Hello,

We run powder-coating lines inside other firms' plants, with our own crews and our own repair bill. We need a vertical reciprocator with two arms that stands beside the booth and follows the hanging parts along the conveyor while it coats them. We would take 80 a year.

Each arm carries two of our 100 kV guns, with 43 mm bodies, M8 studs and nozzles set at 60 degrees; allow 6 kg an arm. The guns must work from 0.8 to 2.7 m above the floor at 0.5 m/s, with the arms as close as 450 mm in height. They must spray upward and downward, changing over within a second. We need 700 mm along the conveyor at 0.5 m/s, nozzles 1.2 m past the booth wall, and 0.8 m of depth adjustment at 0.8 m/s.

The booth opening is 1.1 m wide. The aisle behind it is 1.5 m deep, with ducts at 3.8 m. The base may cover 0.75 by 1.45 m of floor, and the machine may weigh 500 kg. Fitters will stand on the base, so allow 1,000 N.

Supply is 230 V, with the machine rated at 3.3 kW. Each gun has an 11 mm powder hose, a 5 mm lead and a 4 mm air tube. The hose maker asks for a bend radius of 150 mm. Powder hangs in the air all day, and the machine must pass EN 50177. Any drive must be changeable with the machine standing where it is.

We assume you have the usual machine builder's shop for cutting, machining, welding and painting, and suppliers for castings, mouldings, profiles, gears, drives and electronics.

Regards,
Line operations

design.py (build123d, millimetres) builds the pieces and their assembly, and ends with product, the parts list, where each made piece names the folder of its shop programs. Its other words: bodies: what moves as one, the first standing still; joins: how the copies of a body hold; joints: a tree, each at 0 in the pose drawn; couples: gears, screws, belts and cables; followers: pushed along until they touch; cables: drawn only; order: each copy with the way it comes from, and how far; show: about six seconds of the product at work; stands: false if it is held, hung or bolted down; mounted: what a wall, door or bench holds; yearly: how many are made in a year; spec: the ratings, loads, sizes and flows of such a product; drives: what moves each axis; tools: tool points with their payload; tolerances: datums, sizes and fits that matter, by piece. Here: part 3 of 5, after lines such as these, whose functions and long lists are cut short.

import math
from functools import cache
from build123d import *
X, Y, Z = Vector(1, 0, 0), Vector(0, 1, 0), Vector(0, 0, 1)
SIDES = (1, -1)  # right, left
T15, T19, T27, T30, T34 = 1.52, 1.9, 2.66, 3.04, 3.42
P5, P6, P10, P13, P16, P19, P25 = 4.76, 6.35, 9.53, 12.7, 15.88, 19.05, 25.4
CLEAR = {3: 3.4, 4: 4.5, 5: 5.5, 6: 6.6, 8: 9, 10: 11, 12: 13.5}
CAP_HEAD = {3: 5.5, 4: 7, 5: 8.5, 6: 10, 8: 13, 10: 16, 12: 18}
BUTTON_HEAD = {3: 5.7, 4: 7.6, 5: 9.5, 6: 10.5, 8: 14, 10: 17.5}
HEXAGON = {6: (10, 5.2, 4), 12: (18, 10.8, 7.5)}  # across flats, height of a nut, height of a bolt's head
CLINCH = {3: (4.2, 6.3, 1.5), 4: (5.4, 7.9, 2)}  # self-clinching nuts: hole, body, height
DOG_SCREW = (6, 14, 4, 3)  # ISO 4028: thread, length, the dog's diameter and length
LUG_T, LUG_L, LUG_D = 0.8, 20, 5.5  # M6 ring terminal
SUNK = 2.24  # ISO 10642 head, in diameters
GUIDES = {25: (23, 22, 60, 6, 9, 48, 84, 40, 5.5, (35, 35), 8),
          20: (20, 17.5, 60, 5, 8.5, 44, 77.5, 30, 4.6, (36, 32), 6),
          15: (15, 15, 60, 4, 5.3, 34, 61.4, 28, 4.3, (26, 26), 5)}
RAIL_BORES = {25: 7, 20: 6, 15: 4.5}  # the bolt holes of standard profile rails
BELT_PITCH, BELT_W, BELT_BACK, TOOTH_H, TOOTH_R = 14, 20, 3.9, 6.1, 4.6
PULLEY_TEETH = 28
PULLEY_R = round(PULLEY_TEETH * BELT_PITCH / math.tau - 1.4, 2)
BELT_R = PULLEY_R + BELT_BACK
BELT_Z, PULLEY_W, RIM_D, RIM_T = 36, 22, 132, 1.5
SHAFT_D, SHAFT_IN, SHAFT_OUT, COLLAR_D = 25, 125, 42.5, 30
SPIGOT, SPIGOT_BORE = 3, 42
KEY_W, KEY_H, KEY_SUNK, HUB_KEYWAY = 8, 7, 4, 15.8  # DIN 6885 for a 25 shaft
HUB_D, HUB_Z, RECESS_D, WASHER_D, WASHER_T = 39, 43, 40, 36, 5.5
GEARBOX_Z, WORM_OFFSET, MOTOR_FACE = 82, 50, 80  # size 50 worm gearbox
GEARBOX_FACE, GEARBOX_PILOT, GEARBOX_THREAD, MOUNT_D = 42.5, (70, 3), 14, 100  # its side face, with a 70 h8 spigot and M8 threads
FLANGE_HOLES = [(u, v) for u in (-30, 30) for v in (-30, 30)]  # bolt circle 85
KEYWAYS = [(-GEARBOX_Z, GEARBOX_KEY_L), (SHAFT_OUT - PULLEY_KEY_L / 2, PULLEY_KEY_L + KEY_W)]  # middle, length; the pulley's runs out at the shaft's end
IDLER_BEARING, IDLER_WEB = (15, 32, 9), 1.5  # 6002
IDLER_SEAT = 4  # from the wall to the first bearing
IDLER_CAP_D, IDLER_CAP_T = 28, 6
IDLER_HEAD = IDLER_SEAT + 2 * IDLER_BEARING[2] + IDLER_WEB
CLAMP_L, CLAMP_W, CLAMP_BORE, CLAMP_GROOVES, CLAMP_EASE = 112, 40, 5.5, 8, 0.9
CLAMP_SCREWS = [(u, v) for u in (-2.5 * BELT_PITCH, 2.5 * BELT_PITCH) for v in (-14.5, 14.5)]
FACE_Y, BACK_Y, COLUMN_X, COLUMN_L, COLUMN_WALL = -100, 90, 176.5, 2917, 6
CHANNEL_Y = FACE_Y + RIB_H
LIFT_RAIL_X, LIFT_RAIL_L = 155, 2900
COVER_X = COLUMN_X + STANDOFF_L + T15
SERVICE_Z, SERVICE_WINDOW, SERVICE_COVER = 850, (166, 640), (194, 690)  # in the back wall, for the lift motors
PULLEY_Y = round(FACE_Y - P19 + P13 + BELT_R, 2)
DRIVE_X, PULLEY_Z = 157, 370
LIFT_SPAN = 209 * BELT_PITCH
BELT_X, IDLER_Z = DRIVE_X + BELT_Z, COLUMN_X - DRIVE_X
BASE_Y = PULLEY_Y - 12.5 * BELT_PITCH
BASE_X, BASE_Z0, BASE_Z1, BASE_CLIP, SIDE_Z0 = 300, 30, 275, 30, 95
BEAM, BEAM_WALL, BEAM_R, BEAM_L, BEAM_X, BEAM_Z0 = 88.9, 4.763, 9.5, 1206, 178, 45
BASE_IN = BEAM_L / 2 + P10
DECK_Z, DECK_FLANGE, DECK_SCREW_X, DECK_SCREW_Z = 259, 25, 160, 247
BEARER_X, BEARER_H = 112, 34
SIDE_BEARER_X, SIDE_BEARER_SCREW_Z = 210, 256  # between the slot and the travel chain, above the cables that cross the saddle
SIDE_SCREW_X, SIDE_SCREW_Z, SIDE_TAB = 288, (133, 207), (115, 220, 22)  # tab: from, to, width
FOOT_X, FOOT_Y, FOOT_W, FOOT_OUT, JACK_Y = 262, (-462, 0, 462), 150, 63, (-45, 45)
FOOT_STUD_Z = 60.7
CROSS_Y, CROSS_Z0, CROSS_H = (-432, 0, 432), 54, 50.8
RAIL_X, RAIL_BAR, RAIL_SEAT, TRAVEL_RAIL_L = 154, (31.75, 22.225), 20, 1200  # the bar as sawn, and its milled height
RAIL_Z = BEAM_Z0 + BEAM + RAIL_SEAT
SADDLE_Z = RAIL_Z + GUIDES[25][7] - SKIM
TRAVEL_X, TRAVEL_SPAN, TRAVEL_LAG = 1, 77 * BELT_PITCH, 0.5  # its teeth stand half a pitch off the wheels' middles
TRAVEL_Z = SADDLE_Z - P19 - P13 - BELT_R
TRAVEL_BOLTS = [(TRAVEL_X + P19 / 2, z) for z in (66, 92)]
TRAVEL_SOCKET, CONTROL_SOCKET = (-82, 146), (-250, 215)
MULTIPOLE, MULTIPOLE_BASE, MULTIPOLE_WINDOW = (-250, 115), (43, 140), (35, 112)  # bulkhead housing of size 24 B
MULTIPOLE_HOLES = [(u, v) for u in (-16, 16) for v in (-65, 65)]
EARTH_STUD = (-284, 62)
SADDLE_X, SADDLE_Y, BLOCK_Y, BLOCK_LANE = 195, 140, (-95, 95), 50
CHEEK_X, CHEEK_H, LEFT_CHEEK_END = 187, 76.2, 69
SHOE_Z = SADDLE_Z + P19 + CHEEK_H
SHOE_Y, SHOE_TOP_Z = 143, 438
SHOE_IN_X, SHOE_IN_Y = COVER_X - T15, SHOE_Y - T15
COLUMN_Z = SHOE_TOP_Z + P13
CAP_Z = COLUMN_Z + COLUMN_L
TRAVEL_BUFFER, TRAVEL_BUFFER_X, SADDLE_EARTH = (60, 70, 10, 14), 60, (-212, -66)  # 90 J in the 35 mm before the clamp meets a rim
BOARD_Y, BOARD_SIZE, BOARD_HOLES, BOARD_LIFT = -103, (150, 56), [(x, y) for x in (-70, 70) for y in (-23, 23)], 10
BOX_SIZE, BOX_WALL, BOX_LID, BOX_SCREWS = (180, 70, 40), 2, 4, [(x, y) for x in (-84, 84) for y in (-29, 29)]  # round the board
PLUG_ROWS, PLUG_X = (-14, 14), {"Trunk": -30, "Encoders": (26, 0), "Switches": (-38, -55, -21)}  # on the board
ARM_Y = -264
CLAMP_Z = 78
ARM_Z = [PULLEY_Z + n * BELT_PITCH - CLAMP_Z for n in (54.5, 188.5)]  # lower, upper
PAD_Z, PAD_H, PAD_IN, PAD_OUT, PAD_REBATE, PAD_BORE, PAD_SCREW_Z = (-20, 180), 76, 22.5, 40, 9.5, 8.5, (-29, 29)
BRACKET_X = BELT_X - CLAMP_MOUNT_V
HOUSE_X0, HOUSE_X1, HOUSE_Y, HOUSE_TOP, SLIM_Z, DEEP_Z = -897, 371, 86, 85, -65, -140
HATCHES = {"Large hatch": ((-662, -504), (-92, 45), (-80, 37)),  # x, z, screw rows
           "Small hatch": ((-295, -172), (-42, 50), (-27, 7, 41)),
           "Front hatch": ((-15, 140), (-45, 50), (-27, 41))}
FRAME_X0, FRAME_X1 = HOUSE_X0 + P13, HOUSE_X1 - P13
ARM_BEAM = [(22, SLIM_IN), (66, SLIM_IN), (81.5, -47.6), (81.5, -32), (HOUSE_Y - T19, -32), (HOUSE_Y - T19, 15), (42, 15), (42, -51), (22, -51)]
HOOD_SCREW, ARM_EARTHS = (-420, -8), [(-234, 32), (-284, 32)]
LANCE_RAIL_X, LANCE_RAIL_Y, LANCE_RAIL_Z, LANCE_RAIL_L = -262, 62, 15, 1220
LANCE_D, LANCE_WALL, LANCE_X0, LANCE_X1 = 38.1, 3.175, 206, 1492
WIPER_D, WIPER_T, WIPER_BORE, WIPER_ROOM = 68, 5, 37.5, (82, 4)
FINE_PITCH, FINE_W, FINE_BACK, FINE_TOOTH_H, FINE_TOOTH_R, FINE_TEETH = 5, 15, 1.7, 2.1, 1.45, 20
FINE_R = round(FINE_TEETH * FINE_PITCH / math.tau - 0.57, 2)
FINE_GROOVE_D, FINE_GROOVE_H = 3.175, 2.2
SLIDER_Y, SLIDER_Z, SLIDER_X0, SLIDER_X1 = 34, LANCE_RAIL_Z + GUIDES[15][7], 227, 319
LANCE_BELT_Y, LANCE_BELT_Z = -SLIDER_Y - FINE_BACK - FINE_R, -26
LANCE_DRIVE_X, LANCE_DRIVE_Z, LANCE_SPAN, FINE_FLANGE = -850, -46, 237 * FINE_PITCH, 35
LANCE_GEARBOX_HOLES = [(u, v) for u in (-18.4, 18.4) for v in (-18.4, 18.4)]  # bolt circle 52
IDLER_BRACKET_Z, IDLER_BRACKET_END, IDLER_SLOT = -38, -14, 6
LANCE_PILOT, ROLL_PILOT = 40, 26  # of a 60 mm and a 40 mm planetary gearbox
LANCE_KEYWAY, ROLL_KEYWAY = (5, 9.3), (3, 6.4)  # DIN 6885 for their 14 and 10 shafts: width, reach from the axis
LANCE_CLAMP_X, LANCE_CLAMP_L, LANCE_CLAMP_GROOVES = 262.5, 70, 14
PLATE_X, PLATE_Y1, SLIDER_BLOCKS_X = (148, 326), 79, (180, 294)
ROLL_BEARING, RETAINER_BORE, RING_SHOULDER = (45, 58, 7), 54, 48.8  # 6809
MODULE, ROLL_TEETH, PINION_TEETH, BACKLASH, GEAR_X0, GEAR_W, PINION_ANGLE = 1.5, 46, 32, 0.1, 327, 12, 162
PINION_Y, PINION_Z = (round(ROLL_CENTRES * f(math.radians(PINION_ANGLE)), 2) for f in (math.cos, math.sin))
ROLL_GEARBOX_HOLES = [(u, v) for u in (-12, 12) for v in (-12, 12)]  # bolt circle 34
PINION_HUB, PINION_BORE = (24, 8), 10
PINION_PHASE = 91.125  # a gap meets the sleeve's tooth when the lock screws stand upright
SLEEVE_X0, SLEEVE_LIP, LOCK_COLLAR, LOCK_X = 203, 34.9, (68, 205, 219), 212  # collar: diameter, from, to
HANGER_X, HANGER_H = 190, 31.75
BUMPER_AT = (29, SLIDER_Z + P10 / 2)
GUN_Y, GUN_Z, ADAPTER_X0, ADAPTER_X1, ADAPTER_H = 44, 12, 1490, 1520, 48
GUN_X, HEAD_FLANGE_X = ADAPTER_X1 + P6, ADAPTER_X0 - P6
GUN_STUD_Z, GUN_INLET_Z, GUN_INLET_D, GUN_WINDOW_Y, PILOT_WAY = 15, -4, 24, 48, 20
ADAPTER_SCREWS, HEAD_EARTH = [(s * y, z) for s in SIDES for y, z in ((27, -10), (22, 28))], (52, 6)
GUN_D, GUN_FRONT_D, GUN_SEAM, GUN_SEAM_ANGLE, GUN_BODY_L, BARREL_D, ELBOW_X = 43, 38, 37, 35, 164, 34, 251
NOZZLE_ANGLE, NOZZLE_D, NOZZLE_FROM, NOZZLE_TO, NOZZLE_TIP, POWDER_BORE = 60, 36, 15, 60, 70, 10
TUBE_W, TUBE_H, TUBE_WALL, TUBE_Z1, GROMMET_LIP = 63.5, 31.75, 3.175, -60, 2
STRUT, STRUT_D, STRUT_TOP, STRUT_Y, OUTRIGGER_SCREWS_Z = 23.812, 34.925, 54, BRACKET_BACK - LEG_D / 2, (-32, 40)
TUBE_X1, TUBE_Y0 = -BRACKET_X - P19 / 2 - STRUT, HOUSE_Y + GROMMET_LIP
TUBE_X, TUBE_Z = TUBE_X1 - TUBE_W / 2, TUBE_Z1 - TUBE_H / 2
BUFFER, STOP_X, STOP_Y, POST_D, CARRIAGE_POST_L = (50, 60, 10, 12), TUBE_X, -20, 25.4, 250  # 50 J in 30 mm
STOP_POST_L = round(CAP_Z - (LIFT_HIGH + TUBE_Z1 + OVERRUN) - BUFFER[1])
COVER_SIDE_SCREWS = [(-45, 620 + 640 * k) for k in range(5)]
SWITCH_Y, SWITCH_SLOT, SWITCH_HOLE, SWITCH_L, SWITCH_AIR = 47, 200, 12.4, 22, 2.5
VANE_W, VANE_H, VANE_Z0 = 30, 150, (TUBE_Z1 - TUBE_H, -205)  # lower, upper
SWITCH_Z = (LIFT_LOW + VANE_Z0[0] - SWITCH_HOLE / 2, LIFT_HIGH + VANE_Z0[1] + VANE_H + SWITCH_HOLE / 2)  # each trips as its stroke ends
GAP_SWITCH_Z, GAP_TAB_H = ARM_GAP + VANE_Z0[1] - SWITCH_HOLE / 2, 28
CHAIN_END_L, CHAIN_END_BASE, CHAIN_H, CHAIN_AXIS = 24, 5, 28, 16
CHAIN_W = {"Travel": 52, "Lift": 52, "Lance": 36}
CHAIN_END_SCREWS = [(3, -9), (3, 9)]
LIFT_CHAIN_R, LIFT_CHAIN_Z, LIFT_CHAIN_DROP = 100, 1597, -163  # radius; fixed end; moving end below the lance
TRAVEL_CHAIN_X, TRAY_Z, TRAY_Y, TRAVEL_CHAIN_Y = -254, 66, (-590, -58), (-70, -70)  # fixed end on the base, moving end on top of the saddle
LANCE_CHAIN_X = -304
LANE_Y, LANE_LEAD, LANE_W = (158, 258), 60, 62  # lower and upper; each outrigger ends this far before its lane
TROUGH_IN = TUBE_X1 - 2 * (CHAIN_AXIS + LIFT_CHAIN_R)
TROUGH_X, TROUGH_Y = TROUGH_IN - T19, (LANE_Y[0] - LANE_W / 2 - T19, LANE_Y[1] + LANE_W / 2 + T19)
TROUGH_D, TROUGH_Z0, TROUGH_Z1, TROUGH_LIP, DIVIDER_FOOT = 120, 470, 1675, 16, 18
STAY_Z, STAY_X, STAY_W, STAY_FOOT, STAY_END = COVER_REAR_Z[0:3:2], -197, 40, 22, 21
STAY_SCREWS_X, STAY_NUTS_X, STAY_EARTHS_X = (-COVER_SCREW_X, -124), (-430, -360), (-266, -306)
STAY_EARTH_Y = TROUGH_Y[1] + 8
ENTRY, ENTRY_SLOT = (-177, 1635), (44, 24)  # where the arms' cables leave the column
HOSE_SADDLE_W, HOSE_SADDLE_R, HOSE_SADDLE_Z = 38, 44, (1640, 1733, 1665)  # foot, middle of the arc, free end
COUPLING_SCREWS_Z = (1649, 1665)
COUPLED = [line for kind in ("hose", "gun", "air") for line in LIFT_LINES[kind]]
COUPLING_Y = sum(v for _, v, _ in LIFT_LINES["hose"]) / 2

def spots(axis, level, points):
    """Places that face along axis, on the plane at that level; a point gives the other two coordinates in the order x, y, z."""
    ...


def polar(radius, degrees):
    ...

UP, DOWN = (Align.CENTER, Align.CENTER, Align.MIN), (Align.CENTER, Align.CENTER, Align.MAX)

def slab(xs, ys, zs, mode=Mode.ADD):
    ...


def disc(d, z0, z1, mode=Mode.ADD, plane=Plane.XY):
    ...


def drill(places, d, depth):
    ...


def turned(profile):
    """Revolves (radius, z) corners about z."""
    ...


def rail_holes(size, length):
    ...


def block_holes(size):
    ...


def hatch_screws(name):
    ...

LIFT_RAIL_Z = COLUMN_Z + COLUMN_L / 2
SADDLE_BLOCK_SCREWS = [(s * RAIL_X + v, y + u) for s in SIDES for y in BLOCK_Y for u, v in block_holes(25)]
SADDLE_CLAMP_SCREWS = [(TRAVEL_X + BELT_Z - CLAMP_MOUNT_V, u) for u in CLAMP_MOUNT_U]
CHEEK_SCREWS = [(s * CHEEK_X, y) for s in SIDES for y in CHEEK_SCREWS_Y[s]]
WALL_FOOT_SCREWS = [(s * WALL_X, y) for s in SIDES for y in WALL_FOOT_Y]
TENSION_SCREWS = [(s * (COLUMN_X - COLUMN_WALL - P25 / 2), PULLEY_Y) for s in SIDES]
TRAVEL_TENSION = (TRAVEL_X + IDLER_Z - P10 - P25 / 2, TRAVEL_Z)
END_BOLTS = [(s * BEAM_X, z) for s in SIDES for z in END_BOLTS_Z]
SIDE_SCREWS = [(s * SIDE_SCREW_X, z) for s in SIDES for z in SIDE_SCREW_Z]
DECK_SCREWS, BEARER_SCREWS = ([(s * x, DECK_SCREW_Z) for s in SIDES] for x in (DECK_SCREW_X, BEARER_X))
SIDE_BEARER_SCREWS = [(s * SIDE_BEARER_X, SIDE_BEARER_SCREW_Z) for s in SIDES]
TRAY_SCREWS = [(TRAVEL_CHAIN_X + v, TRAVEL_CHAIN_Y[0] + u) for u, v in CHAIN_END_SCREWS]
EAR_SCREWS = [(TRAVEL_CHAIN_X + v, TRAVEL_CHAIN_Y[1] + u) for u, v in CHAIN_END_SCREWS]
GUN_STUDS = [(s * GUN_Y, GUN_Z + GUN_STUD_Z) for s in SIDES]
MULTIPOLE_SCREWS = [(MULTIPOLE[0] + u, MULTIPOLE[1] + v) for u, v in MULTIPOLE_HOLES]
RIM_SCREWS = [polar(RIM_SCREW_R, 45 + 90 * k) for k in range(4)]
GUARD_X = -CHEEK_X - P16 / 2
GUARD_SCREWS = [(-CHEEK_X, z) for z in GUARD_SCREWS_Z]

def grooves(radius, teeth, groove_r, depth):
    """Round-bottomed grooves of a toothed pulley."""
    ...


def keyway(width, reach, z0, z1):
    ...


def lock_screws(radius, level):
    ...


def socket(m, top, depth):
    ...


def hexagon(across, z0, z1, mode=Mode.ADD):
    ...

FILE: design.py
@cache
def make_fastener(standard):
    kind, size = standard.split()
    m, length = (*(int(n) for n in size.lstrip("M").split("x")), 0)[:2]
    with BuildPart() as p:
        if kind == "ISO2338":
            disc(m, 0, length)
        elif kind == "CLINCH":
            shank, body, height = CLINCH[m]
            disc(body, 0, height)
            disc(shank, -0.9, 0)
            disc(m, -0.9, height, Mode.SUBTRACT)
        elif kind in ("ISO4032", "ISO7040"):
            hexagon(HEXAGON[m][0], 0, HEXAGON[m][1])
            if kind == "ISO7040":
                disc(0.9 * HEXAGON[m][0], 0, m + 1)
            disc(m, 0, 2 * m, Mode.SUBTRACT)
        else:
            disc(m, -length, 0)
        if kind == "ISO4762":
            disc(CAP_HEAD[m], 0, m)
            socket(m, m, 0.55 * m)
        elif kind == "ISO7380":
            turned([(0, 0), (BUTTON_HEAD[m] / 2, 0), (BUTTON_HEAD[m] / 2, 0.08 * m), (0.4 * BUTTON_HEAD[m], 0.33 * m), (0.25 * BUTTON_HEAD[m], 0.55 * m), (0, 0.55 * m)])
            socket(m, 0.55 * m, 0.35 * m)
        elif kind == "ISO10642":
            Cone(0, SUNK * m / 2 - 0.02, SUNK * m / 2 - 0.02, align=DOWN)
            socket(m, 0, 0.44 * m)
        elif kind == "ISO4017":
            hexagon(HEXAGON[m][0], 0, HEXAGON[m][2])
        elif kind == "ISO4026":
            hexagon(m / 2, -m / 2, 0, Mode.SUBTRACT)
    return p.part


def make_dog_screw():
    """z counts from its shoulder."""
    m, length, d, dog = DOG_SCREW
    with BuildPart() as p:
        disc(m, 0, length - dog)
        disc(d, -dog, 0)
        hexagon(m / 2, length - dog - m / 2, length - dog, Mode.SUBTRACT)
    return p.part


def make_ring_terminal():
    """Its lead leaves toward +x."""
    with BuildPart() as p:
        disc(11, 0, LUG_T)
        slab((0, LUG_L / 2 + 2), (-2, 2), (0, LUG_T))
        disc(LUG_D, LUG_L / 2, LUG_L, plane=Plane.YZ.shift_origin((0, 0, LUG_D / 2 + 0.1)))
        disc(6.4, 0, LUG_T, Mode.SUBTRACT)
    return p.part


def ring_sizes(bearing):
    bore, outside, _ = bearing
    inner = bore + 0.32 * (outside - bore)
    return inner, inner + 0.6


def make_ring(bearing, outer):
    with BuildPart() as p:
        disc(bearing[1] if outer else ring_sizes(bearing)[0], 0, bearing[2])
        disc(ring_sizes(bearing)[1] if outer else bearing[0], 0, bearing[2], Mode.SUBTRACT)
    return p.part


def make_shim():
    with BuildPart() as p:
        disc(21, 0, IDLER_WEB)
        disc(IDLER_BEARING[0] + 0.1, 0, IDLER_WEB, Mode.SUBTRACT)
    return p.part


def make_key(length, round_ends):
    with BuildPart() as p:
        with BuildSketch(Plane.YZ):
            (SlotOverall if round_ends else Rectangle)(length - 0.1, KEY_W - 0.02, rotation=90)
        extrude(amount=KEY_H)
    return p.part


def rail_section(size, play=0):
    w, h = GUIDES[size][0] / 2 + play, GUIDES[size][1]
    half = [(w, 0), (w, 0.3 * h), (w - 0.12 * h, 0.42 * h), (w - 0.12 * h, 0.6 * h), (w, 0.72 * h), (w, h + play)]
    with BuildSketch(Plane.YZ) as section:
        Polygon(*half, *[(-y, z) for y, z in reversed(half)], align=None)
    return section.sketch


def make_rail(size, length):
    _, height, _, m, head = GUIDES[size][:5]
    with BuildPart() as p:
        extrude(rail_section(size), length / 2, both=True)
        holes = spots(Z, height, [(x, 0) for x in rail_holes(size, length)])
        drill(holes, RAIL_BORES[size], height)
        drill(holes, CAP_HEAD[m] + 1.5, head)
    return p.part


def make_guide_block(size):
    m, _, width, length, top, under, _, depth = GUIDES[size][3:]
    with BuildPart() as p:
        slab((-0.33 * length, 0.33 * length), (-width / 2, width / 2), (under, top))
        slab((-length / 2, length / 2), (0.5 - width / 2, width / 2 - 0.5), (under, top - 1))  # ball returns and seals
        extrude(rail_section(size, 0.04), length, both=True, mode=Mode.SUBTRACT)
        drill(spots(Z, top, block_holes(size)), m, depth)
    return p.part


def make_belt(pitch, teeth, radius, back, tooth_h, tooth_r, span, width, lag=0):
    """Runs round the origin and round a wheel at x = span; its teeth point inward, and stand lag pitches on from the wheels' middles."""
    r = radius - tooth_h + tooth_r
    straight = [(pitch * (k + lag), s * r) for k in range(round(span / pitch) + (lag == 0)) for s in SIDES]
    wrap = [polar(r, 360 * (k - lag) / teeth - 90) for k in range(1, teeth // 2 + (lag > 0))]
    with BuildPart() as p:
        with BuildSketch():
            with Locations((span / 2, 0)):
                SlotCenterToCenter(span, 2 * (radius + back))
                SlotCenterToCenter(span, 2 * radius, mode=Mode.SUBTRACT)
            with Locations(straight + [(-x, y) for x, y in wrap] + [(span + x, y) for x, y in wrap]):
                Circle(tooth_r)
        extrude(amount=width / 2, both=True)
    return p.part


def make_wide_belt(span, lag=0):
    return make_belt(BELT_PITCH, PULLEY_TEETH, PULLEY_R, BELT_BACK, TOOTH_H, TOOTH_R, span, BELT_W, lag)


def make_lance_belt():
    return make_belt(FINE_PITCH, FINE_TEETH, FINE_R, FINE_BACK, FINE_TOOTH_H, FINE_TOOTH_R, LANCE_SPAN, FINE_W)


def make_fine_wheel(bore, driven):
    half = FINE_W / 2 + 1
    with BuildPart() as p:
        disc(2 * FINE_R, -half, half)
        extrude(grooves(FINE_R, FINE_TEETH, FINE_GROOVE_D / 2, FINE_GROOVE_H), half, both=True, mode=Mode.SUBTRACT)
        for z in (-half - 1, half):
            disc(FINE_FLANGE, z, z + 1)
            disc(bore if driven else 20, z, z + 1, Mode.SUBTRACT)
        if driven:
            disc(25, half + 1, 18)
            keyway(*LANCE_KEYWAY, -half - 1, 18)
            drill(lock_screws(12.5, 14)[1:], 4, 12.5)
        disc(bore, -half - 1, 18, Mode.SUBTRACT)
    return p.part


def make_fine_idler_hub():
    with BuildPart() as p:
        turned([(3.05, -12), (7.5, -12), (7.5, -8.6), (6, -8.6), (6, 8.6), (7.5, 8.6), (7.5, 10), (3.05, 10)])
    return p.part


def gearbox_threads():
    return [at for s in SIDES for at in spots(X * s, s * GEARBOX_FACE, FLANGE_HOLES)]


def make_worm_gearbox(servo):
    """The wheel's axis is x; the worm runs along z, with the motor's face on top."""
    worm = Plane((0, WORM_OFFSET, 0))
    with BuildPart() as p:
        with BuildSketch(Plane.YZ):
            with Locations((12, 0)):
                RectangleRounded(144, 120, 14)
        extrude(amount=36, both=True)
        with Locations([(0, y, z) for y in (-47, 71) for z in (-47, 47)]):
            Box(85, 22, 22)
        disc(MOUNT_D, -GEARBOX_FACE, GEARBOX_FACE, plane=Plane.YZ)
        disc(GEARBOX_PILOT[0], -GEARBOX_FACE - GEARBOX_PILOT[1], GEARBOX_FACE + GEARBOX_PILOT[1], plane=Plane.YZ)
        drill(gearbox_threads(), 8, GEARBOX_THREAD)
        disc(56, 60, MOTOR_FACE - 10, plane=worm)
        with BuildSketch(worm.offset(MOTOR_FACE - 10)):
            RectangleRounded(80, 80, 8) if servo else Circle(52.5)  # IEC 71 B14, or an 80 mm servo's flange
        extrude(amount=10)
        disc(82, -13, 13, Mode.SUBTRACT, Plane.YZ)
        disc(40.1, -46, 46, Mode.SUBTRACT, Plane.YZ)
        disc(20.4, -45, MOTOR_FACE, Mode.SUBTRACT, worm)
    return p.part


def make_worm_wheel():
    with BuildPart() as p:
        disc(40, -46, 46)
        disc(79, -12.9, 12.9)
        disc(SHAFT_D + 0.01, -46, 46, Mode.SUBTRACT)
        keyway(KEY_W, HUB_KEYWAY, -46, 46)
    return p.part


MOTOR_SOCKET = (79, 0, 94)


def make_lift_motor():
    """Frame 71, with its M17 socket on +x and its fan cowl round the brake."""
    with BuildPart() as p:
        turned([(0, 0), (52.5, 0), (52.5, 10), (58, 18), (58, 155), (69.5, 155), (69.5, 255), (62, 265), (30, 265), (30, 263), (61, 263), (67.5, 254), (67.5, 175), (0, 175)])
        with Locations((0, 0, 90)), PolarLocations(63, 24):
            Box(13, 3, 120)
        slab((50, MOTOR_SOCKET[0] + 10), (-12, 12), (MOTOR_SOCKET[2] + 16, 150))
        disc(17, 0, 16, plane=Plane(MOTOR_SOCKET))
        drill(spots(Z, 265, [polar(46, 45 * k) for k in range(8)]), 24, 3)  # the fan's intake
        disc(70, 35, 140, Mode.SUBTRACT)
        disc(14.1, 0, 175, Mode.SUBTRACT)
    return p.part


def make_lift_brake():
    with BuildPart() as p:
        disc(102, 175, 225)
        disc(76, 183, 191, Mode.SUBTRACT)
        disc(14.1, 175, 225, Mode.SUBTRACT)
    return p.part


def make_lift_encoder():
    with BuildPart() as p:
        disc(62, 265, 268)
        disc(58, 268, 305)
        disc(14.1, 265, 285, Mode.SUBTRACT)
    return p.part


def make_lift_rotor():
    """Worm, cage, brake disc and fan on one shaft."""
    with BuildPart() as p:
        disc(14, -40, 284)
        disc(20, -120, -40)
        disc(69, 35.1, 139.9)
        disc(74, 183.1, 190.9)
        disc(120, 234, 237)
        with Locations((0, 0, 244)), PolarLocations(38, 7):
            Box(40, 2, 14)
    return p.part


SERVOS = {"Travel": (80, 112), "Lance": (60, 96), "Roll": (40, 66)}  # square, length of the wound part


def make_servo(name):
    side, length = SERVOS[name]
    with BuildPart() as p:
        with BuildSketch() as case:
            Rectangle(side, side)
            chamfer(case.vertices(), side / 9)
        extrude(amount=length)
        disc(side / 2 + 1, 12, length - 12, Mode.SUBTRACT)
        disc(side / 5 + 0.1, 0, length, Mode.SUBTRACT)
    return p.part


def make_servo_encoder(name):
    """The end cap, with the one socket for power and feedback."""
    side, length = SERVOS[name]
    with BuildPart() as p:
        disc(side - 4, length, length + 22)
        disc(side / 5 + 0.1, length, length + 12, Mode.SUBTRACT)
        if name != "Roll":
            disc(16, length + 22, length + 34)
    return p.part


def make_servo_rotor(name):
    side, length = SERVOS[name]
    reach, tip = {"Travel": (120, 80), "Lance": (81.7, 10), "Roll": (37.5, 10)}[name]
    with BuildPart() as p:
        disc(side / 5, -reach, length + 11)
        disc(side / 2, 12.1, length - 12.1)
        disc(20, -reach, tip - reach)  # worm, bevel pinion or sun
    return p.part


LANCE_MOTOR_FACE, ROLL_MOTOR_FACE = 100, 68


def make_lance_gearbox():
    """Right-angle planetary, 60 mm: its output face is z = 0 and its motor lies along +x."""
    axis = Plane.YZ.shift_origin((0, 0, -30))
    with BuildPart() as p:
        with BuildSketch(axis.offset(-30)) as case:
            Rectangle(60, 60)
            chamfer(case.vertices().group_by(Axis.Y)[0], 5)
        extrude(amount=60)
        disc(58, 30, LANCE_MOTOR_FACE - 12, plane=axis)
        with BuildSketch(axis.offset(LANCE_MOTOR_FACE - 12)) as flange:
            Rectangle(60, 60)
            chamfer(flange.vertices(), 6)
        extrude(amount=12)
        disc(LANCE_PILOT, 0, 3)
        disc(14.1, -46, 3, Mode.SUBTRACT)
        disc(37, -42.1, -17.9, Mode.SUBTRACT)
        disc(20.4, 10, LANCE_MOTOR_FACE, Mode.SUBTRACT, axis)
        drill(spots(Z, 0, LANCE_GEARBOX_HOLES), 5, 10)
    return p.part


def shaft_key(width, reach, z0, z1):
    """The key that comes fitted in a gearbox's shaft."""
    slab((0, reach - 0.2), (0.01 - width / 2, width / 2 - 0.01), (z0, z1))


def make_lance_output():
    with BuildPart() as p:
        disc(14, -45, 38)
        disc(36, -42, -18)
        shaft_key(*LANCE_KEYWAY, 11, 36)
    return p.part


def make_roll_gearbox():
    """Planetary, 40 mm: its output face is z = 0 and its motor lies toward -z."""
    with BuildPart() as p:
        disc(40, 12 - ROLL_MOTOR_FACE, 0)
        with BuildSketch(Plane.XY.offset(-ROLL_MOTOR_FACE)) as flange:
            Rectangle(40, 40)
            chamfer(flange.vertices(), 4)
        extrude(amount=12)
        disc(ROLL_PILOT, 0, 2)
        disc(PINION_BORE + 0.1, -ROLL_MOTOR_FACE, 2, Mode.SUBTRACT)
        disc(30, -48, -14.9, Mode.SUBTRACT)
        drill(spots(Z, 0, ROLL_GEARBOX_HOLES), 3, 8)
    return p.part


def make_roll_output():
    with BuildPart() as p:
        disc(PINION_BORE, -15, 29)
        disc(28, -30, -15)
        shaft_key(*ROLL_KEYWAY, 9, 27)
    return p.part


def make_buffer(size):
    d, height, m, stud = size
    with BuildPart() as p:
        disc(d, 0, height)
        fillet(p.edges().sort_by(Axis.Z)[-1], d / 8)
        disc(m, -stud, 0)
    return p.part


def make_spacer(m, across, length, stud):
    with BuildPart() as p:
        hexagon(across, 0, length)
        disc(m, -stud, 0)
        drill(spots(Z, length, [(0, 0)]), m, min(10, length - 2))
    return p.part


def make_panel_socket(insert):
    """M23 circular socket with a keyed insert of that diameter, M20 x 1.5 into the plate."""
    with BuildPart() as p:
        disc(20, -P10, 0)
        hexagon(25, 0, 5)
        disc(23, 5, 24)
        disc(insert, 10, 24, Mode.SUBTRACT)
        slab((insert / 2 - 1.5, insert / 2 + 0.2), (-1, 1), (10, 22))
    return p.part


def make_multipole():
    """y runs out of the plate."""
    (width, length), (inner_w, inner_l) = MULTIPOLE_BASE, MULTIPOLE_WINDOW
    with BuildPart() as p:
        with BuildSketch(Plane.XZ):
            RectangleRounded(width, length, 4)
        extrude(amount=-4)
        with BuildSketch(Plane.XZ):
            RectangleRounded(width, inner_l + 8, 4)
        extrude(amount=-29)
        slab((-inner_w / 2, inner_w / 2), (16, 29), (-inner_l / 2, inner_l / 2), Mode.SUBTRACT)
        slab((1 - inner_w / 2, inner_w / 2 - 1), (-P10, 0), (3 - inner_l / 2, inner_l / 2 - 3))  # the modules
        drill(spots(Y, 4, MULTIPOLE_HOLES), CLEAR[4], 4)
    return p.part


def make_board_box():
    length, width, height = BOX_SIZE
    with BuildPart() as p:
        with BuildSketch():
            RectangleRounded(length, width, 5)
        extrude(amount=height)
        with BuildSketch(Plane.XY.offset(BOX_WALL)):
            RectangleRounded(length - 2 * BOX_WALL, width - 2 * BOX_WALL, 3)
            with Locations(BOX_SCREWS):
                Rectangle(9, 9, mode=Mode.SUBTRACT)
        extrude(amount=height, mode=Mode.SUBTRACT)
        drill(spots(Z, height, BOX_SCREWS), 3, 9)
        drill(spots(Z, BOX_WALL, BOARD_HOLES), CLEAR[3], BOX_WALL)
    return p.part


def make_box_lid():
    """Each cable passes a sealing membrane over its plug."""
    with BuildPart() as p:
        with BuildSketch():
            RectangleRounded(*BOX_SIZE[:2], 5)
        extrude(amount=BOX_LID)
        drill(spots(Z, BOX_LID, BOX_SCREWS), CLEAR[3], BOX_LID)
        for d, xs, y in ((8, [PLUG_X["Trunk"]], PLUG_ROWS[0]), (6, PLUG_X["Encoders"], PLUG_ROWS[1]), (4, PLUG_X["Switches"], PLUG_ROWS[1])):
            drill(spots(Z, BOX_LID, [(x, y) for x in xs]), d + 0.2, BOX_LID)
    return p.part


def make_cable_entry():
    """y counts outward from the strip's outside."""
    with BuildPart() as p:
        for over, y0, y1 in ((3, 0, 3), (0.2, -T15, 0)):
            with BuildSketch(Plane.XZ.offset(-y0)):
                RectangleRounded(*(size + 2 * over for size in ENTRY_SLOT), 5 + over)
                SlotOverall(ENTRY_SLOT[0] - 3, 8.4, mode=Mode.SUBTRACT)
            extrude(amount=y0 - y1)
    return p.part


def make_grommet():
    """Lines either mouth of an outrigger; y counts from the tube's end."""
    with BuildPart() as p:
        for inset, length in ((0.5, -GROMMET_LIP), (TUBE_WALL - 0.2, 8)):
            with BuildSketch(Plane.XZ):
                RectangleRounded(TUBE_W - 2 * inset, TUBE_H - 2 * inset, 2 * TUBE_WALL - inset)
                RectangleRounded(TUBE_W - 2 * TUBE_WALL - 2.4, TUBE_H - 2 * TUBE_WALL - 2.4, 2, mode=Mode.SUBTRACT)
            extrude(amount=length)
    return p.part


def make_limit_switch():
    """z counts from its face."""
    with BuildPart() as p:
        disc(12, -SWITCH_L, 0)
    return p.part


def make_switch_nut():
    with BuildPart() as p:
        hexagon(17, 0, 4)
        disc(12, 0, 4, Mode.SUBTRACT)
    return p.part


def make_chain_end(name):
    """A drag chain's end bracket: the links leave toward -x."""
    half, end = CHAIN_W[name] / 2, CHAIN_END_L / 2
    with BuildPart() as p:
        slab((-end, end), (-half, half), (0, CHAIN_END_BASE))
        for s in SIDES:
            slab((-end, 5 - end), (s * (half - 3), s * half), (0, CHAIN_H))
        drill(spots(-Z, 0, CHAIN_END_SCREWS), 4, CHAIN_END_BASE)
    return p.part


def make_hose_coupling():
    """One arm's powder, rinsing air and gun leads in one keyed block; z counts from its first screw."""
    z0, z1 = -7, COUPLING_SCREWS_Z[1] - COUPLING_SCREWS_Z[0] + 7
    with BuildPart() as p:
        slab((0, 26), (-13.5, 13.5), (z0, z1))
        for d, v, layer in COUPLED:
            drill(spots(Z, z1, [(CHAIN_AXIS - layer, v - COUPLING_Y)]), d, z1 - z0)
        drill(spots(-X, 0, [(0, z - COUPLING_SCREWS_Z[0]) for z in COUPLING_SCREWS_Z]), 4, 7.5)
    return p.part


SEAM = Plane((GUN_SEAM, 0, 0), z_dir=(math.cos(math.radians(GUN_SEAM_ANGLE)), 0, math.sin(math.radians(GUN_SEAM_ANGLE))))
NOZZLE_AXIS = Plane((ELBOW_X, 0, 0), x_dir=Y, z_dir=(math.cos(math.radians(NOZZLE_ANGLE)), 0, -math.sin(math.radians(NOZZLE_ANGLE))))


def gun_shell(keep):
    with Locations(Plane.YZ):
        Cone(GUN_D / 2 + 0.5, GUN_FRONT_D / 2, GUN_BODY_L, align=UP)
    split(bisect_by=SEAM, keep=keep)
    disc(POWDER_BORE, 0, GUN_BODY_L, Mode.SUBTRACT, Plane.YZ)


def make_gun_cap():
    inlet = Plane.YZ.shift_origin((0, 0, GUN_INLET_Z))
    with BuildPart() as p:
        gun_shell(Keep.BOTTOM)
        disc(GUN_INLET_D - 1.3, -P6, 0, plane=inlet)
        disc(GUN_INLET_D - 4, -P6, 20, Mode.SUBTRACT, inlet)
        disc(8, HEAD_FLANGE_X - GUN_X - 10, 0, plane=Plane.YZ.shift_origin((0, 0, GUN_STUD_Z)))
    return p.part


def make_gun_body():
    """Holds the high-voltage cascade."""
    with BuildPart() as p:
        gun_shell(Keep.TOP)
    return p.part


def make_gun_barrel():
    with BuildPart() as p:
        disc(BARREL_D, GUN_BODY_L, ELBOW_X, plane=Plane.YZ)
        with Locations((ELBOW_X, 0, 0)):
            Sphere(BARREL_D / 2 + 0.6)
        disc(BARREL_D - 1, 0, NOZZLE_FROM, plane=NOZZLE_AXIS)
        split(bisect_by=NOZZLE_AXIS.offset(NOZZLE_FROM), keep=Keep.BOTTOM)
        disc(POWDER_BORE, GUN_BODY_L, ELBOW_X + 3, Mode.SUBTRACT, Plane.YZ)
        disc(POWDER_BORE - 1, 0, NOZZLE_FROM, Mode.SUBTRACT, NOZZLE_AXIS)
    return p.part


def make_nozzle():
    """Flat-jet nozzle; z runs along it from the elbow."""
    r = NOZZLE_D / 2
    with BuildPart() as p:
        turned([(POWDER_BORE / 2, NOZZLE_FROM), (r, NOZZLE_FROM), (r, NOZZLE_TO - 12), (r - 3, NOZZLE_TO), (9, NOZZLE_TIP), (0, NOZZLE_TIP), (0, NOZZLE_TIP - 4), (POWDER_BORE / 2, NOZZLE_TIP - 8)])
        slab((-r, r), (-2, 2), (NOZZLE_TO - 2, NOZZLE_TIP), Mode.SUBTRACT)
    return p.part


def make_gun_nut():
    with BuildPart() as p:
        hexagon(14, 0, 11)
        disc(8, 0, 11, Mode.SUBTRACT)
    return p.part

# ---------------------------------------------------------------- Places


def frame(origin, x_dir=X, z_dir=Z):
    return Plane(origin, x_dir=x_dir, z_dir=z_dir).location


def on(frames, places=(Location(),)):
    """One set of copies in each frame."""
    return [[where * at for at in places] for where in frames]


def each(frames, places):
    return [where * at for where in frames for at in places]


def up(z):
    return Pos(0, 0, z)


def both_ends(points, level, way=1):
    """At either end of the base, facing out, or in."""
    return [at for s in SIDES for at in spots(Y * s * way, s * level, points)]


def rail_screws(size, length):
    _, height, _, _, head = GUIDES[size][:5]
    return spots(Z, height - head, [(x, 0) for x in rail_holes(size, length)])


TURN, FLIP = Rot(0, 0, 180), Rot(180, 0, 0)
LOWER, UPPER, TRAVEL = 0, 1, 2  # the arms, and with them the three belt drives
BASE, SHOE, COLUMN = [Pos(0, BASE_Y, 0)], [Pos(0, PULLEY_Y, 0)], [Location()]
FEET = [BASE[0] * Pos(s * FOOT_X, y, 0) * Rot(0, 0, 90 - 90 * s) for s in SIDES for y in FOOT_Y]
TRAVEL_RAILS = [frame((s * RAIL_X, BASE_Y, RAIL_Z), Y) for s in SIDES]
LIFT_RAILS = [frame((s * LIFT_RAIL_X, CHANNEL_Y, LIFT_RAIL_Z), Z, -Y) for s in SIDES]
DRIVES = [frame((s * DRIVE_X, PULLEY_Y, PULLEY_Z), Z, X * s) for s in SIDES] + [frame((TRAVEL_X, BASE_Y - TRAVEL_SPAN / 2, TRAVEL_Z), Y, X)]
IDLERS = [drive * Pos(span, 0, IDLER_Z) for drive, span in zip(DRIVES, (LIFT_SPAN, LIFT_SPAN, TRAVEL_SPAN))]
PULLEYS, IDLER_WHEELS = ([at * Rot(0, 0, lag * 360 / PULLEY_TEETH) for at, lag in zip(axles, (0, 0, TRAVEL_LAG))] for axles in (DRIVES, IDLERS))
RIMS = [at * up(BELT_Z - PULLEY_W / 2) for at in PULLEYS] + [at * up(BELT_Z - IDLER_Z - PULLEY_W / 2) for at in IDLER_WHEELS]
GEARBOXES = [frame((drive * up(-GEARBOX_Z)).position, *axes) for drive, axes in zip(DRIVES, ((X, Z), (X, Z), (-X, Y)))]
MOTORS = [box * Pos(0, WORM_OFFSET, MOTOR_FACE) * Rot(0, 0, turn) for box, turn in zip(GEARBOXES, (135, 45, 0))]
CLAMPS = [frame((s * BELT_X, PULLEY_Y - BELT_R, z + CLAMP_Z), Z * s, -Y) for s, z in zip(SIDES, ARM_Z)] + [frame((TRAVEL_X + BELT_Z, PULLEY_Y, TRAVEL_Z + BELT_R), Y)]
CARRIAGES = [up(z) for z in ARM_Z]
PADS = [Pos(s * LIFT_RAIL_X, FACE_Y, z) * Rot(0, 90 - 90 * s, 0) for s in SIDES for z in PAD_Z]
ARMS = [Pos(0, ARM_Y, z) for z in ARM_Z]
HEADS = [ARMS[LOWER] * FLIP, ARMS[UPPER]]
GUNS = [Pos(GUN_X, s * GUN_Y, GUN_Z) for s in SIDES]
LANCE_RAIL = Pos(LANCE_RAIL_X, LANCE_RAIL_Y, LANCE_RAIL_Z)
LANCE_DRIVES = [arm * Pos(LANCE_DRIVE_X, LANCE_BELT_Y, LANCE_DRIVE_Z) for arm in ARMS]
LANCE_MOTORS = [drive * frame((LANCE_MOTOR_FACE, 0, -30), Y, X) for drive in LANCE_DRIVES]
LANCE_PULLEYS = [arm * Pos(LANCE_DRIVE_X, LANCE_BELT_Y, LANCE_BELT_Z) for arm in ARMS]
LANCE_IDLERS = [pulley * Pos(LANCE_SPAN, 0, 0) for pulley in LANCE_PULLEYS]
LANCE_CLAMPS = [arm * Pos(LANCE_CLAMP_X, -SLIDER_Y - FINE_BACK, LANCE_BELT_Z) for arm in ARMS]
SLEEVES = [arm * frame((SLIDER_X0, 0, 0), Z, X) for arm in ARMS]
ROLL_DRIVES = [arm * frame((SLIDER_X1, PINION_Y, PINION_Z), Y, X) for arm in ARMS]
ROLL_MOTORS = [drive * up(-ROLL_MOTOR_FACE) * FLIP for drive in ROLL_DRIVES]
ROLL_SHAFTS = [drive * Rot(0, 0, PINION_PHASE) for drive in ROLL_DRIVES]
PINIONS = [shaft * up(GEAR_X0 - SLIDER_X1) for shaft in ROLL_SHAFTS]
ROLL_BEARINGS = [up(0), up(SLIDER_X1 - SLIDER_X0 - ROLL_BEARING[2])]
IDLER_BEARINGS = [up(IDLER_SEAT), up(IDLER_HEAD - IDLER_BEARING[2])]
TAB_X = STOP_X + POST_D / 2
SWITCHES = spots(-X, TUBE_X1 + T30 + SWITCH_AIR, [(SWITCH_Y, z) for z in SWITCH_Z])
SWITCH_NUTS = [at for x, way in ((-COVER_X, -X), (T15 - COVER_X, X)) for at in spots(way, x, [(SWITCH_Y, z) for z in SWITCH_Z])]
GAP_SWITCH, *GAP_NUTS = (spots(way, x, [(SWITCH_Y, ARM_Z[LOWER] + GAP_SWITCH_Z)])[0] for x, way in ((TUBE_X1 - SWITCH_AIR, X), (TAB_X + T30, X), (TAB_X, -X)))
BOX = Pos(0, BOARD_Y, SHOE_Z + P13)
BOARD_POSTS = each([BOX], spots(Z, BOX_WALL, BOARD_HOLES))
HATCH_SCREWS = [at for name in HATCHES for at in hatch_screws(name)]
EARTHS = ([[arm * frame((*at, ARM_BEAM[-1][1]), -Y) for at in ARM_EARTHS] for arm in ARMS]  # both arm beams, the saddle and the upper stay, both heads, the rear end plate
          + [[SHOE[0] * frame((*SADDLE_EARTH, SADDLE_Z + P19), Y)] + [frame((x, STAY_EARTH_Y, STAY_Z[1] + P19 / 2), -X) for x in STAY_EARTHS_X]]
          + [[head * frame((ADAPTER_X0, *HEAD_EARTH), -Y, X)] for head in HEADS] + [[BASE[0] * frame((EARTH_STUD[0], BASE_IN, EARTH_STUD[1]), Z, -Y)]])
STOP_RINGS = [sleeve * up(LOCK_COLLAR[2] - SLIDER_X0 + 0.3) * Rot(0, 0, -90) for sleeve in SLEEVES]

PLACES = {
    "Floor plate": on(COLUMN, FEET),
    "Foot pad": on(COLUMN, each(FEET, [up(BEAM_Z0 - P13)])),
    "Base beam": on(BASE, [Pos(s * BEAM_X, 0, BEAM_Z0 + BEAM / 2) for s in SIDES]),
    "Beam cap": on(BASE, [Pos(s * BEAM_X, y, BEAM_Z0 + BEAM / 2) for s in SIDES for y in (-BEAM_L / 2, BASE_IN)]),
    "Rail bar": on(BASE, [Pos(s * RAIL_X, 0, RAIL_Z) * Rot(0, 0, 90 - 90 * s) for s in SIDES]),
    "Cross bar": on(BASE, [Pos(0, y, CROSS_Z0) for y in CROSS_Y]),
    "Idler lug": on(BASE, [Pos(TRAVEL_X + IDLER_Z, TRAVEL_SPAN / 2, TRAVEL_Z)]),
    "Chain tray": on(BASE, [Pos(-BEAM_X - BEAM / 2, 0, TRAY_Z)]),
    "Front end plate": on(BASE, [Pos(0, -BASE_IN, BASE_Z0)]),
    "Rear end plate": on(BASE, [Pos(0, BASE_IN, BASE_Z0) * TURN]),
    "Side cover": on(BASE, [turn * Pos(BASE_X, 0, BASE_Z1) for turn in (Location(), TURN)]),
    "Deck": on(BASE, [up(DECK_Z)]),
    "Deck bearer": on(BASE, [Pos(s * BEARER_X, 0, DECK_Z - T30) for s in SIDES]),
    "Side bearer": on(BASE, [Pos(s * SIDE_BEARER_X, 0, BASE_Z1 - T19) for s in SIDES]),
    "Ring terminal": EARTHS,
    "Travel socket": on(BASE, spots(Y, BASE_IN + P10, [TRAVEL_SOCKET])),
    "Control socket": on(BASE, spots(Y, BASE_IN + P10, [CONTROL_SOCKET])),
    "Multipole socket": on(BASE, [Pos(MULTIPOLE[0], BASE_IN + P10, MULTIPOLE[1])]),
    "Travel rail": on(COLUMN, TRAVEL_RAILS),
    "Travel block": on(SHOE, [frame((s * RAIL_X, y, RAIL_Z), Y) for s in SIDES for y in BLOCK_Y]),
    "Travel chain end": on(BASE, [frame((TRAVEL_CHAIN_X, TRAVEL_CHAIN_Y[0], TRAY_Z), Y)]) + on(SHOE, [frame((TRAVEL_CHAIN_X, TRAVEL_CHAIN_Y[1], SADDLE_Z + P19), Y)]),
    "Travel wall": on(DRIVES[TRAVEL:]),
    "Travel gearbox": on(GEARBOXES[TRAVEL:]),
    "Travel worm wheel": on(PULLEYS[TRAVEL:], [up(-GEARBOX_Z)]),
    **{name: on(MOTORS[TRAVEL:]) for name in ("Travel servo", "Travel encoder", "Travel rotor")},
    "Travel belt": on(DRIVES[TRAVEL:], [up(BELT_Z)]),
    "Bearing wall": on(DRIVES[:TRAVEL]),
    "Lift gearbox": on(GEARBOXES[:TRAVEL]),
    "Lift worm wheel": on(DRIVES[:TRAVEL], [up(-GEARBOX_Z)]),
    **{name: on(MOTORS[:TRAVEL]) for name in ("Lift motor", "Lift brake", "Lift encoder", "Lift rotor")},
    "Lift belt": on(DRIVES[:TRAVEL], [up(BELT_Z)]),
    "Gearbox mount": on(DRIVES),
    **{name: on(PULLEYS) for name in ("Drive shaft", "Pulley")},
    "Rim": on(RIMS),
    **{f"Drive bearing {ring} ring": on(DRIVES, [up(SPIGOT)]) for ring in ("inner", "outer")},
    **{name: on(PULLEYS, [Pos(SHAFT_D / 2 - KEY_SUNK, 0, middle)]) for name, (middle, _) in zip(("Gearbox key", "Pulley key"), KEYWAYS)},
    "Shaft washer": on(DRIVES, [up(HUB_Z)]),
    "Idler": on(IDLER_WHEELS),
    "Idler sleeve": on(IDLERS),
    "Idler cap": on(IDLERS, [up(IDLER_HEAD)]),
    **{f"Idler bearing {ring} ring": on(IDLERS, IDLER_BEARINGS) for ring in ("inner", "outer")},
    "Idler shim": on(IDLERS, [up(IDLER_SEAT + IDLER_BEARING[2])]),
    "Tension block": on(IDLERS[:TRAVEL], [up(-COLUMN_WALL)]) + on(IDLERS[TRAVEL:], [up(-P10)]),
    "Clamp base": on(CLAMPS),
    "Clamp plate": on(CLAMPS, [up(-BELT_BACK)]),
    "Clamp riser": on(SHOE, [Pos(SADDLE_CLAMP_SCREWS[0][0], 0, SADDLE_Z - P19)]),
    "Saddle": on(SHOE, [up(SADDLE_Z)]),
    "Right cheek": on(SHOE, [Pos(CHEEK_X, 0, SADDLE_Z + P19)]),
    "Left cheek": on(SHOE, [Pos(-CHEEK_X, 0, SADDLE_Z + P19)]),
    "Cable guard": on(SHOE, [Pos(GUARD_X, LEFT_CHEEK_END, 0)]),
    "Shoe floor": on(SHOE, [up(SHOE_Z)]),
    "Shoe top": on(SHOE, [up(SHOE_TOP_Z)]),
    "Shoe cover": on(SHOE, [up(SHOE_Z)]),
    "Shoe back": on(SHOE, [Pos(0, SHOE_IN_Y, SHOE_Z)]),
    "Board spacer": on(SHOE, BOARD_POSTS),
    "Terminal board": on(SHOE, [BOX * up(BOX_WALL + BOARD_LIFT)]),
    "Board box": on(SHOE, [BOX]),
    "Box lid": on(SHOE, [BOX * up(BOX_SIZE[2])]),
    "Column": on(COLUMN, [up(COLUMN_Z)]),
    "Service cover": on(COLUMN, [Pos(0, BACK_Y, SERVICE_Z)]),
    "Top cap": on(COLUMN, [up(CAP_Z)]),
    "Right column cover": on(COLUMN, [Pos(COVER_X, 0, COLUMN_Z)]),
    "Left column cover": on(COLUMN, [Pos(-COVER_X, 0, COLUMN_Z)]),
    **{name: on(COLUMN, [up(COLUMN_Z)]) for name in ("Corner strip", "Cable strip")},
    "Cover spacer": on(COLUMN, [at for s in SIDES for at in spots(X * s, s * COLUMN_X, COVER_SIDE_SCREWS)]),
    "Stop post": on(COLUMN, [Pos(STOP_X, STOP_Y, CAP_Z - STOP_POST_L)]),
    "Trough": on(COLUMN, [Pos(TROUGH_X, 0, TROUGH_Z0)]),
    "Divider": on(COLUMN, [Pos(TROUGH_IN, y + s * LANE_W / 2, (TROUGH_Z0 + TROUGH_Z1) / 2) * Rot(90 - 90 * s, 0, 0) for y, s in zip(LANE_Y, SIDES)]),
    "Trough stay": on(COLUMN, [up(z) for z in STAY_Z]),
    "Hose saddle": on(COLUMN, [Pos(TROUGH_X, y + COUPLING_Y, HOSE_SADDLE_Z[1]) for y in LANE_Y]),
    "Hose coupling": on(COLUMN, [Pos(TROUGH_IN, y + COUPLING_Y, COUPLING_SCREWS_Z[0]) for y in LANE_Y]),
    "Cable entry": on(COLUMN, [Pos(ENTRY[0], BACK_Y + T15, ENTRY[1])]),
    "Limit switch": [SWITCHES, [GAP_SWITCH]],
    "Switch nut": [SWITCH_NUTS, GAP_NUTS],
    "Lift rail": on(COLUMN, LIFT_RAILS),
    "Lift block": on(CARRIAGES, [frame((s * LIFT_RAIL_X, CHANNEL_Y, z), Z, -Y) for s in SIDES for z in PAD_Z]),
    "Lift chain end": [[frame((TUBE_X1, y, z + LIFT_CHAIN_DROP), Z, -X)] for y, z in zip(LANE_Y, ARM_Z)] + [[frame((TROUGH_IN, y, LIFT_CHAIN_Z), Z, X) for y in LANE_Y]],
    "Travel buffer": on(SHOE, [at for s in SIDES for at in spots(Y * s, s * SADDLE_Y, [(TRAVEL_BUFFER_X, SADDLE_Z + P19 / 2)])]),
    "Lift buffer": [spots(axis, z, [(STOP_X, STOP_Y)]) for axis, z in ((Z, COLUMN_Z), (-Z, CAP_Z - STOP_POST_L), (Z, ARM_Z[LOWER] + TUBE_Z1 + CARRIAGE_POST_L))],
    "Block pad": on(CARRIAGES, PADS),
    "Carriage bracket": on(ARMS, [Pos(s * BRACKET_X, 0, 0) for s in SIDES]),
    "Carriage tie": on(ARMS, [Pos(0, STRUT_Y, 0)]),
    "Short outrigger": on(ARMS[:UPPER], [Pos(TUBE_X, TUBE_Y0, TUBE_Z)]),
    "Long outrigger": on(ARMS[UPPER:], [Pos(TUBE_X, TUBE_Y0, TUBE_Z)]),
    "Outrigger strut": on(ARMS, [Pos(TUBE_X1, STRUT_Y, 0)]),
    "Chain anchor": [[Pos(TUBE_X1, y, z)] for y, z in zip(LANE_Y, ARM_Z)],
    "Grommet": [[Pos(TUBE_X, y - LANE_LEAD, z + TUBE_Z), Pos(TUBE_X, ARM_Y + TUBE_Y0, z + TUBE_Z) * TURN] for y, z in zip(LANE_Y, ARM_Z)],
    "Carriage post": on(CARRIAGES[:UPPER], [Pos(STOP_X, STOP_Y, TUBE_Z1)]),
    "Switch vane": [[Pos(TUBE_X1, SWITCH_Y, z + foot)] for z, foot in zip(ARM_Z, VANE_Z0)],
    "Switch tab": on(CARRIAGES[:UPPER], [Pos(TAB_X, SWITCH_Y, GAP_SWITCH_Z)]),
    **{name: on(ARMS) for name in ("Arm beam", "Hood", "Arm floor", "Belly")},
    **{name: on(ARMS, [Pos(x[0], -HOUSE_Y, z[0])]) for name, (x, z, _) in HATCHES.items()},
    "Rear frame": on(ARMS, [Pos(HOUSE_X0, 0, 0)]),
    "Rear cap": on(ARMS, [Pos(HOUSE_X0, 0, 0)]),
    "Nose frame": on(ARMS, [Pos(FRAME_X1, 0, 0)]),
    "Nose plate": on(ARMS, [Pos(HOUSE_X1, 0, 0)]),
    "Wiper": on(ARMS, spots(X, HOUSE_X1 - WIPER_ROOM[1], [(0, 0)])),
    "Bumper": on(ARMS, spots(X, FRAME_X0, [BUMPER_AT]) + spots(-X, FRAME_X1, [BUMPER_AT])),
    "Lance rail": on(ARMS, [LANCE_RAIL]),
    "Lance block": on(ARMS, [Pos(x, LANCE_RAIL_Y, LANCE_RAIL_Z) for x in SLIDER_BLOCKS_X]),
    **{name: on(LANCE_DRIVES) for name in ("Lance drive plate", "Lance gearbox", "Lance gearbox shaft")},
    **{name: on(LANCE_MOTORS) for name in ("Lance servo", "Lance encoder", "Lance rotor")},
    **{name: on(LANCE_PULLEYS) for name in ("Lance pulley", "Lance belt")},
    **{name: on(LANCE_IDLERS) for name in ("Lance idler", "Lance idler hub")},
    "Lance idler bracket": on(LANCE_IDLERS, [up(IDLER_BRACKET_Z - LANCE_BELT_Z)]),
    "Lance clamp": on(LANCE_CLAMPS),
    "Belly chain end": on(ARMS, [Pos(LANCE_CHAIN_X, 0, DEEP_Z + T19)]),
    "Slider chain end": on(ARMS, [Pos(HANGER_X, 0, SLIDER_Z - HANGER_H) * FLIP]),
    "Chain hanger": on(ARMS, [Pos(HANGER_X, 0, SLIDER_Z)]),
    "Slider plate": on(ARMS, [Pos(PLATE_X[0], 0, SLIDER_Z)]),
    "Slider block": on(ARMS, [Pos(SLIDER_X0, 0, 0)]),
    "Bearing retainer": on(ARMS, [Pos(SLIDER_X0, 0, 0)]),
    "Roll motor plate": on(ARMS, [Pos(SLIDER_X1, 0, 0)]),
    "Bearing spacer": on(SLEEVES, [up(ROLL_BEARING[2])]),
    **{f"Roll bearing {ring} ring": on(SLEEVES, ROLL_BEARINGS) for ring in ("inner", "outer")},
    **{name: on(SLEEVES) for name in ("Roll sleeve", "Lock collar")},
    "Stop ring": on(STOP_RINGS),
    "Roll gearbox": on(ROLL_DRIVES),
    "Roll gearbox shaft": on(ROLL_SHAFTS),
    **{name: on(ROLL_MOTORS) for name in ("Roll servo", "Roll encoder", "Roll rotor")},
    "Roll pinion": on(PINIONS),
    "Lance": on(HEADS, [frame((LANCE_X0, 0, 0), Z, X)]),
    "Lock screw": on(SLEEVES, lock_screws(LANCE_D / 2, LOCK_X - SLIDER_X0)),
    "Lance flange": on(HEADS, [Pos(HEAD_FLANGE_X, 0, 0)]),
    "Gun adapter": on(HEADS, [Pos(ADAPTER_X1, 0, 0)]),
    "Gun plate": on(HEADS, [Pos(ADAPTER_X1, 0, GUN_Z)]),
    **{name: on(HEADS, GUNS) for name in ("Gun cap", "Gun body", "Gun barrel")},
    "Gun nozzle": on(HEADS, each(GUNS, [NOZZLE_AXIS.location])),
    "Gun nut": on(HEADS, spots(-X, HEAD_FLANGE_X, GUN_STUDS)),
}

# Screws in shafts, pulleys, clamps, carriages and arms, and all set screws, go in with medium threadlocker
# The screws of cheeks, walls and column hold the column upright in a run into the travel's buffer: they are of class 10.9
FASTENERS = {
    "Jack screw": ("ISO4017 M12x40", on(COLUMN, each(FEET, spots(Z, P13 + 40, [(0, y) for y in JACK_Y])))),
    "Tie stud": ("ISO4026 M12x60", on(COLUMN, each(FEET, [up(FOOT_STUD_Z)]))),
    "Tie nut": ("ISO4032 M12", on(COLUMN, each(FEET, [up(BEAM_Z0)]))),
    "Travel rail screw": ("ISO4762 M6x25", on(COLUMN, each(TRAVEL_RAILS, rail_screws(25, TRAVEL_RAIL_L)))),
    "Travel wall screw": ("ISO4762 M10x35", on(BASE, spots(Y, CROSS_Y[0] + P19 / 2, TRAVEL_BOLTS))),
    "Tray screw": ("ISO7380 M4x8", on(BASE, spots(-Z, TRAY_Z - T30, TRAY_SCREWS))),
    "End bolt": ("ISO10642 M10x20", on(BASE, both_ends(END_BOLTS, BASE_IN + P10))),
    "End screw": ("ISO7380 M4x16", on(BASE, both_ends(SIDE_SCREWS + DECK_SCREWS, BASE_IN + P10))),
    "Bearer screw": ("ISO7380 M4x20", on(BASE, both_ends(BEARER_SCREWS, BASE_IN + P10))),
    "Side bearer screw": ("ISO7380 M4x16", on(BASE, both_ends(SIDE_BEARER_SCREWS, BASE_IN + P10))),
    "Deck nut": ("CLINCH M4", on(BASE, both_ends(DECK_SCREWS, BASE_IN - T30, -1))),
    "Side nut": ("CLINCH M4", [on(BASE, both_ends([(s * SIDE_SCREW_X, z) for z in SIDE_SCREW_Z], BASE_IN - T19, -1))[0] for s in SIDES]),
    "Earth screw": ("ISO7380 M6x10", [each(lugs, [up(LUG_T)]) for lugs in EARTHS[:-1]]),
    "Earth stud": ("ISO4762 M6x25", on(EARTHS[-1], [up(LUG_T)])),
    "Multipole screw": ("ISO4762 M4x12", on(BASE, spots(Y, BASE_IN + P10 + 4, MULTIPOLE_SCREWS))),
    "Earth nut": ("ISO4032 M6", on(BASE, spots(Y, BASE_IN + P10, [EARTH_STUD]))),
    "Flange screw": ("ISO10642 M8x70", on(DRIVES, spots(Z, P19, FLANGE_HOLES))),
    "Shaft screw": ("ISO10642 M8x20", on(DRIVES, [up(HUB_Z + WASHER_T)])),
    "Rim screw": ("ISO10642 M3x10", on(RIMS, spots(-Z, -T27, RIM_SCREWS))),
    "Idler screw": ("ISO10642 M10x60", on(IDLERS, [up(IDLER_HEAD + IDLER_CAP_T)])),
    "Tension screw": ("ISO10642 M10x60", [spots(Z, CAP_Z + P13, [at]) for at in TENSION_SCREWS] + on(BASE, spots(Y, BASE_IN + P10, [TRAVEL_TENSION]))),
    "Clamp screw": ("ISO4762 M5x25", on(CLAMPS, spots(Z, P13 - CLAMP_BORE, CLAMP_SCREWS))),
    "Riser screw": ("ISO4762 M6x50", on(SHOE, spots(Z, SADDLE_Z + P19, SADDLE_CLAMP_SCREWS))),
    "Saddle screw": ("ISO4762 M6x25", on(SHOE, spots(Z, SADDLE_Z + P19, SADDLE_BLOCK_SCREWS))),
    "Ear screw": ("ISO4762 M4x25", on(SHOE, spots(-Z, SADDLE_Z, EAR_SCREWS))),
    "Guard screw": ("ISO7380 M4x8", on(SHOE, spots(Y, LEFT_CHEEK_END + T15, GUARD_SCREWS))),
    "Cheek foot screw": ("ISO4762 M8x35", on(SHOE, spots(-Z, SADDLE_Z, CHEEK_SCREWS))),
    "Cheek top screw": ("ISO10642 M8x25", on(SHOE, spots(Z, SHOE_Z + P13, CHEEK_SCREWS))),
    "Wall foot screw": ("ISO4762 M10x25", on(SHOE, spots(-Z, SHOE_Z, WALL_FOOT_SCREWS))),
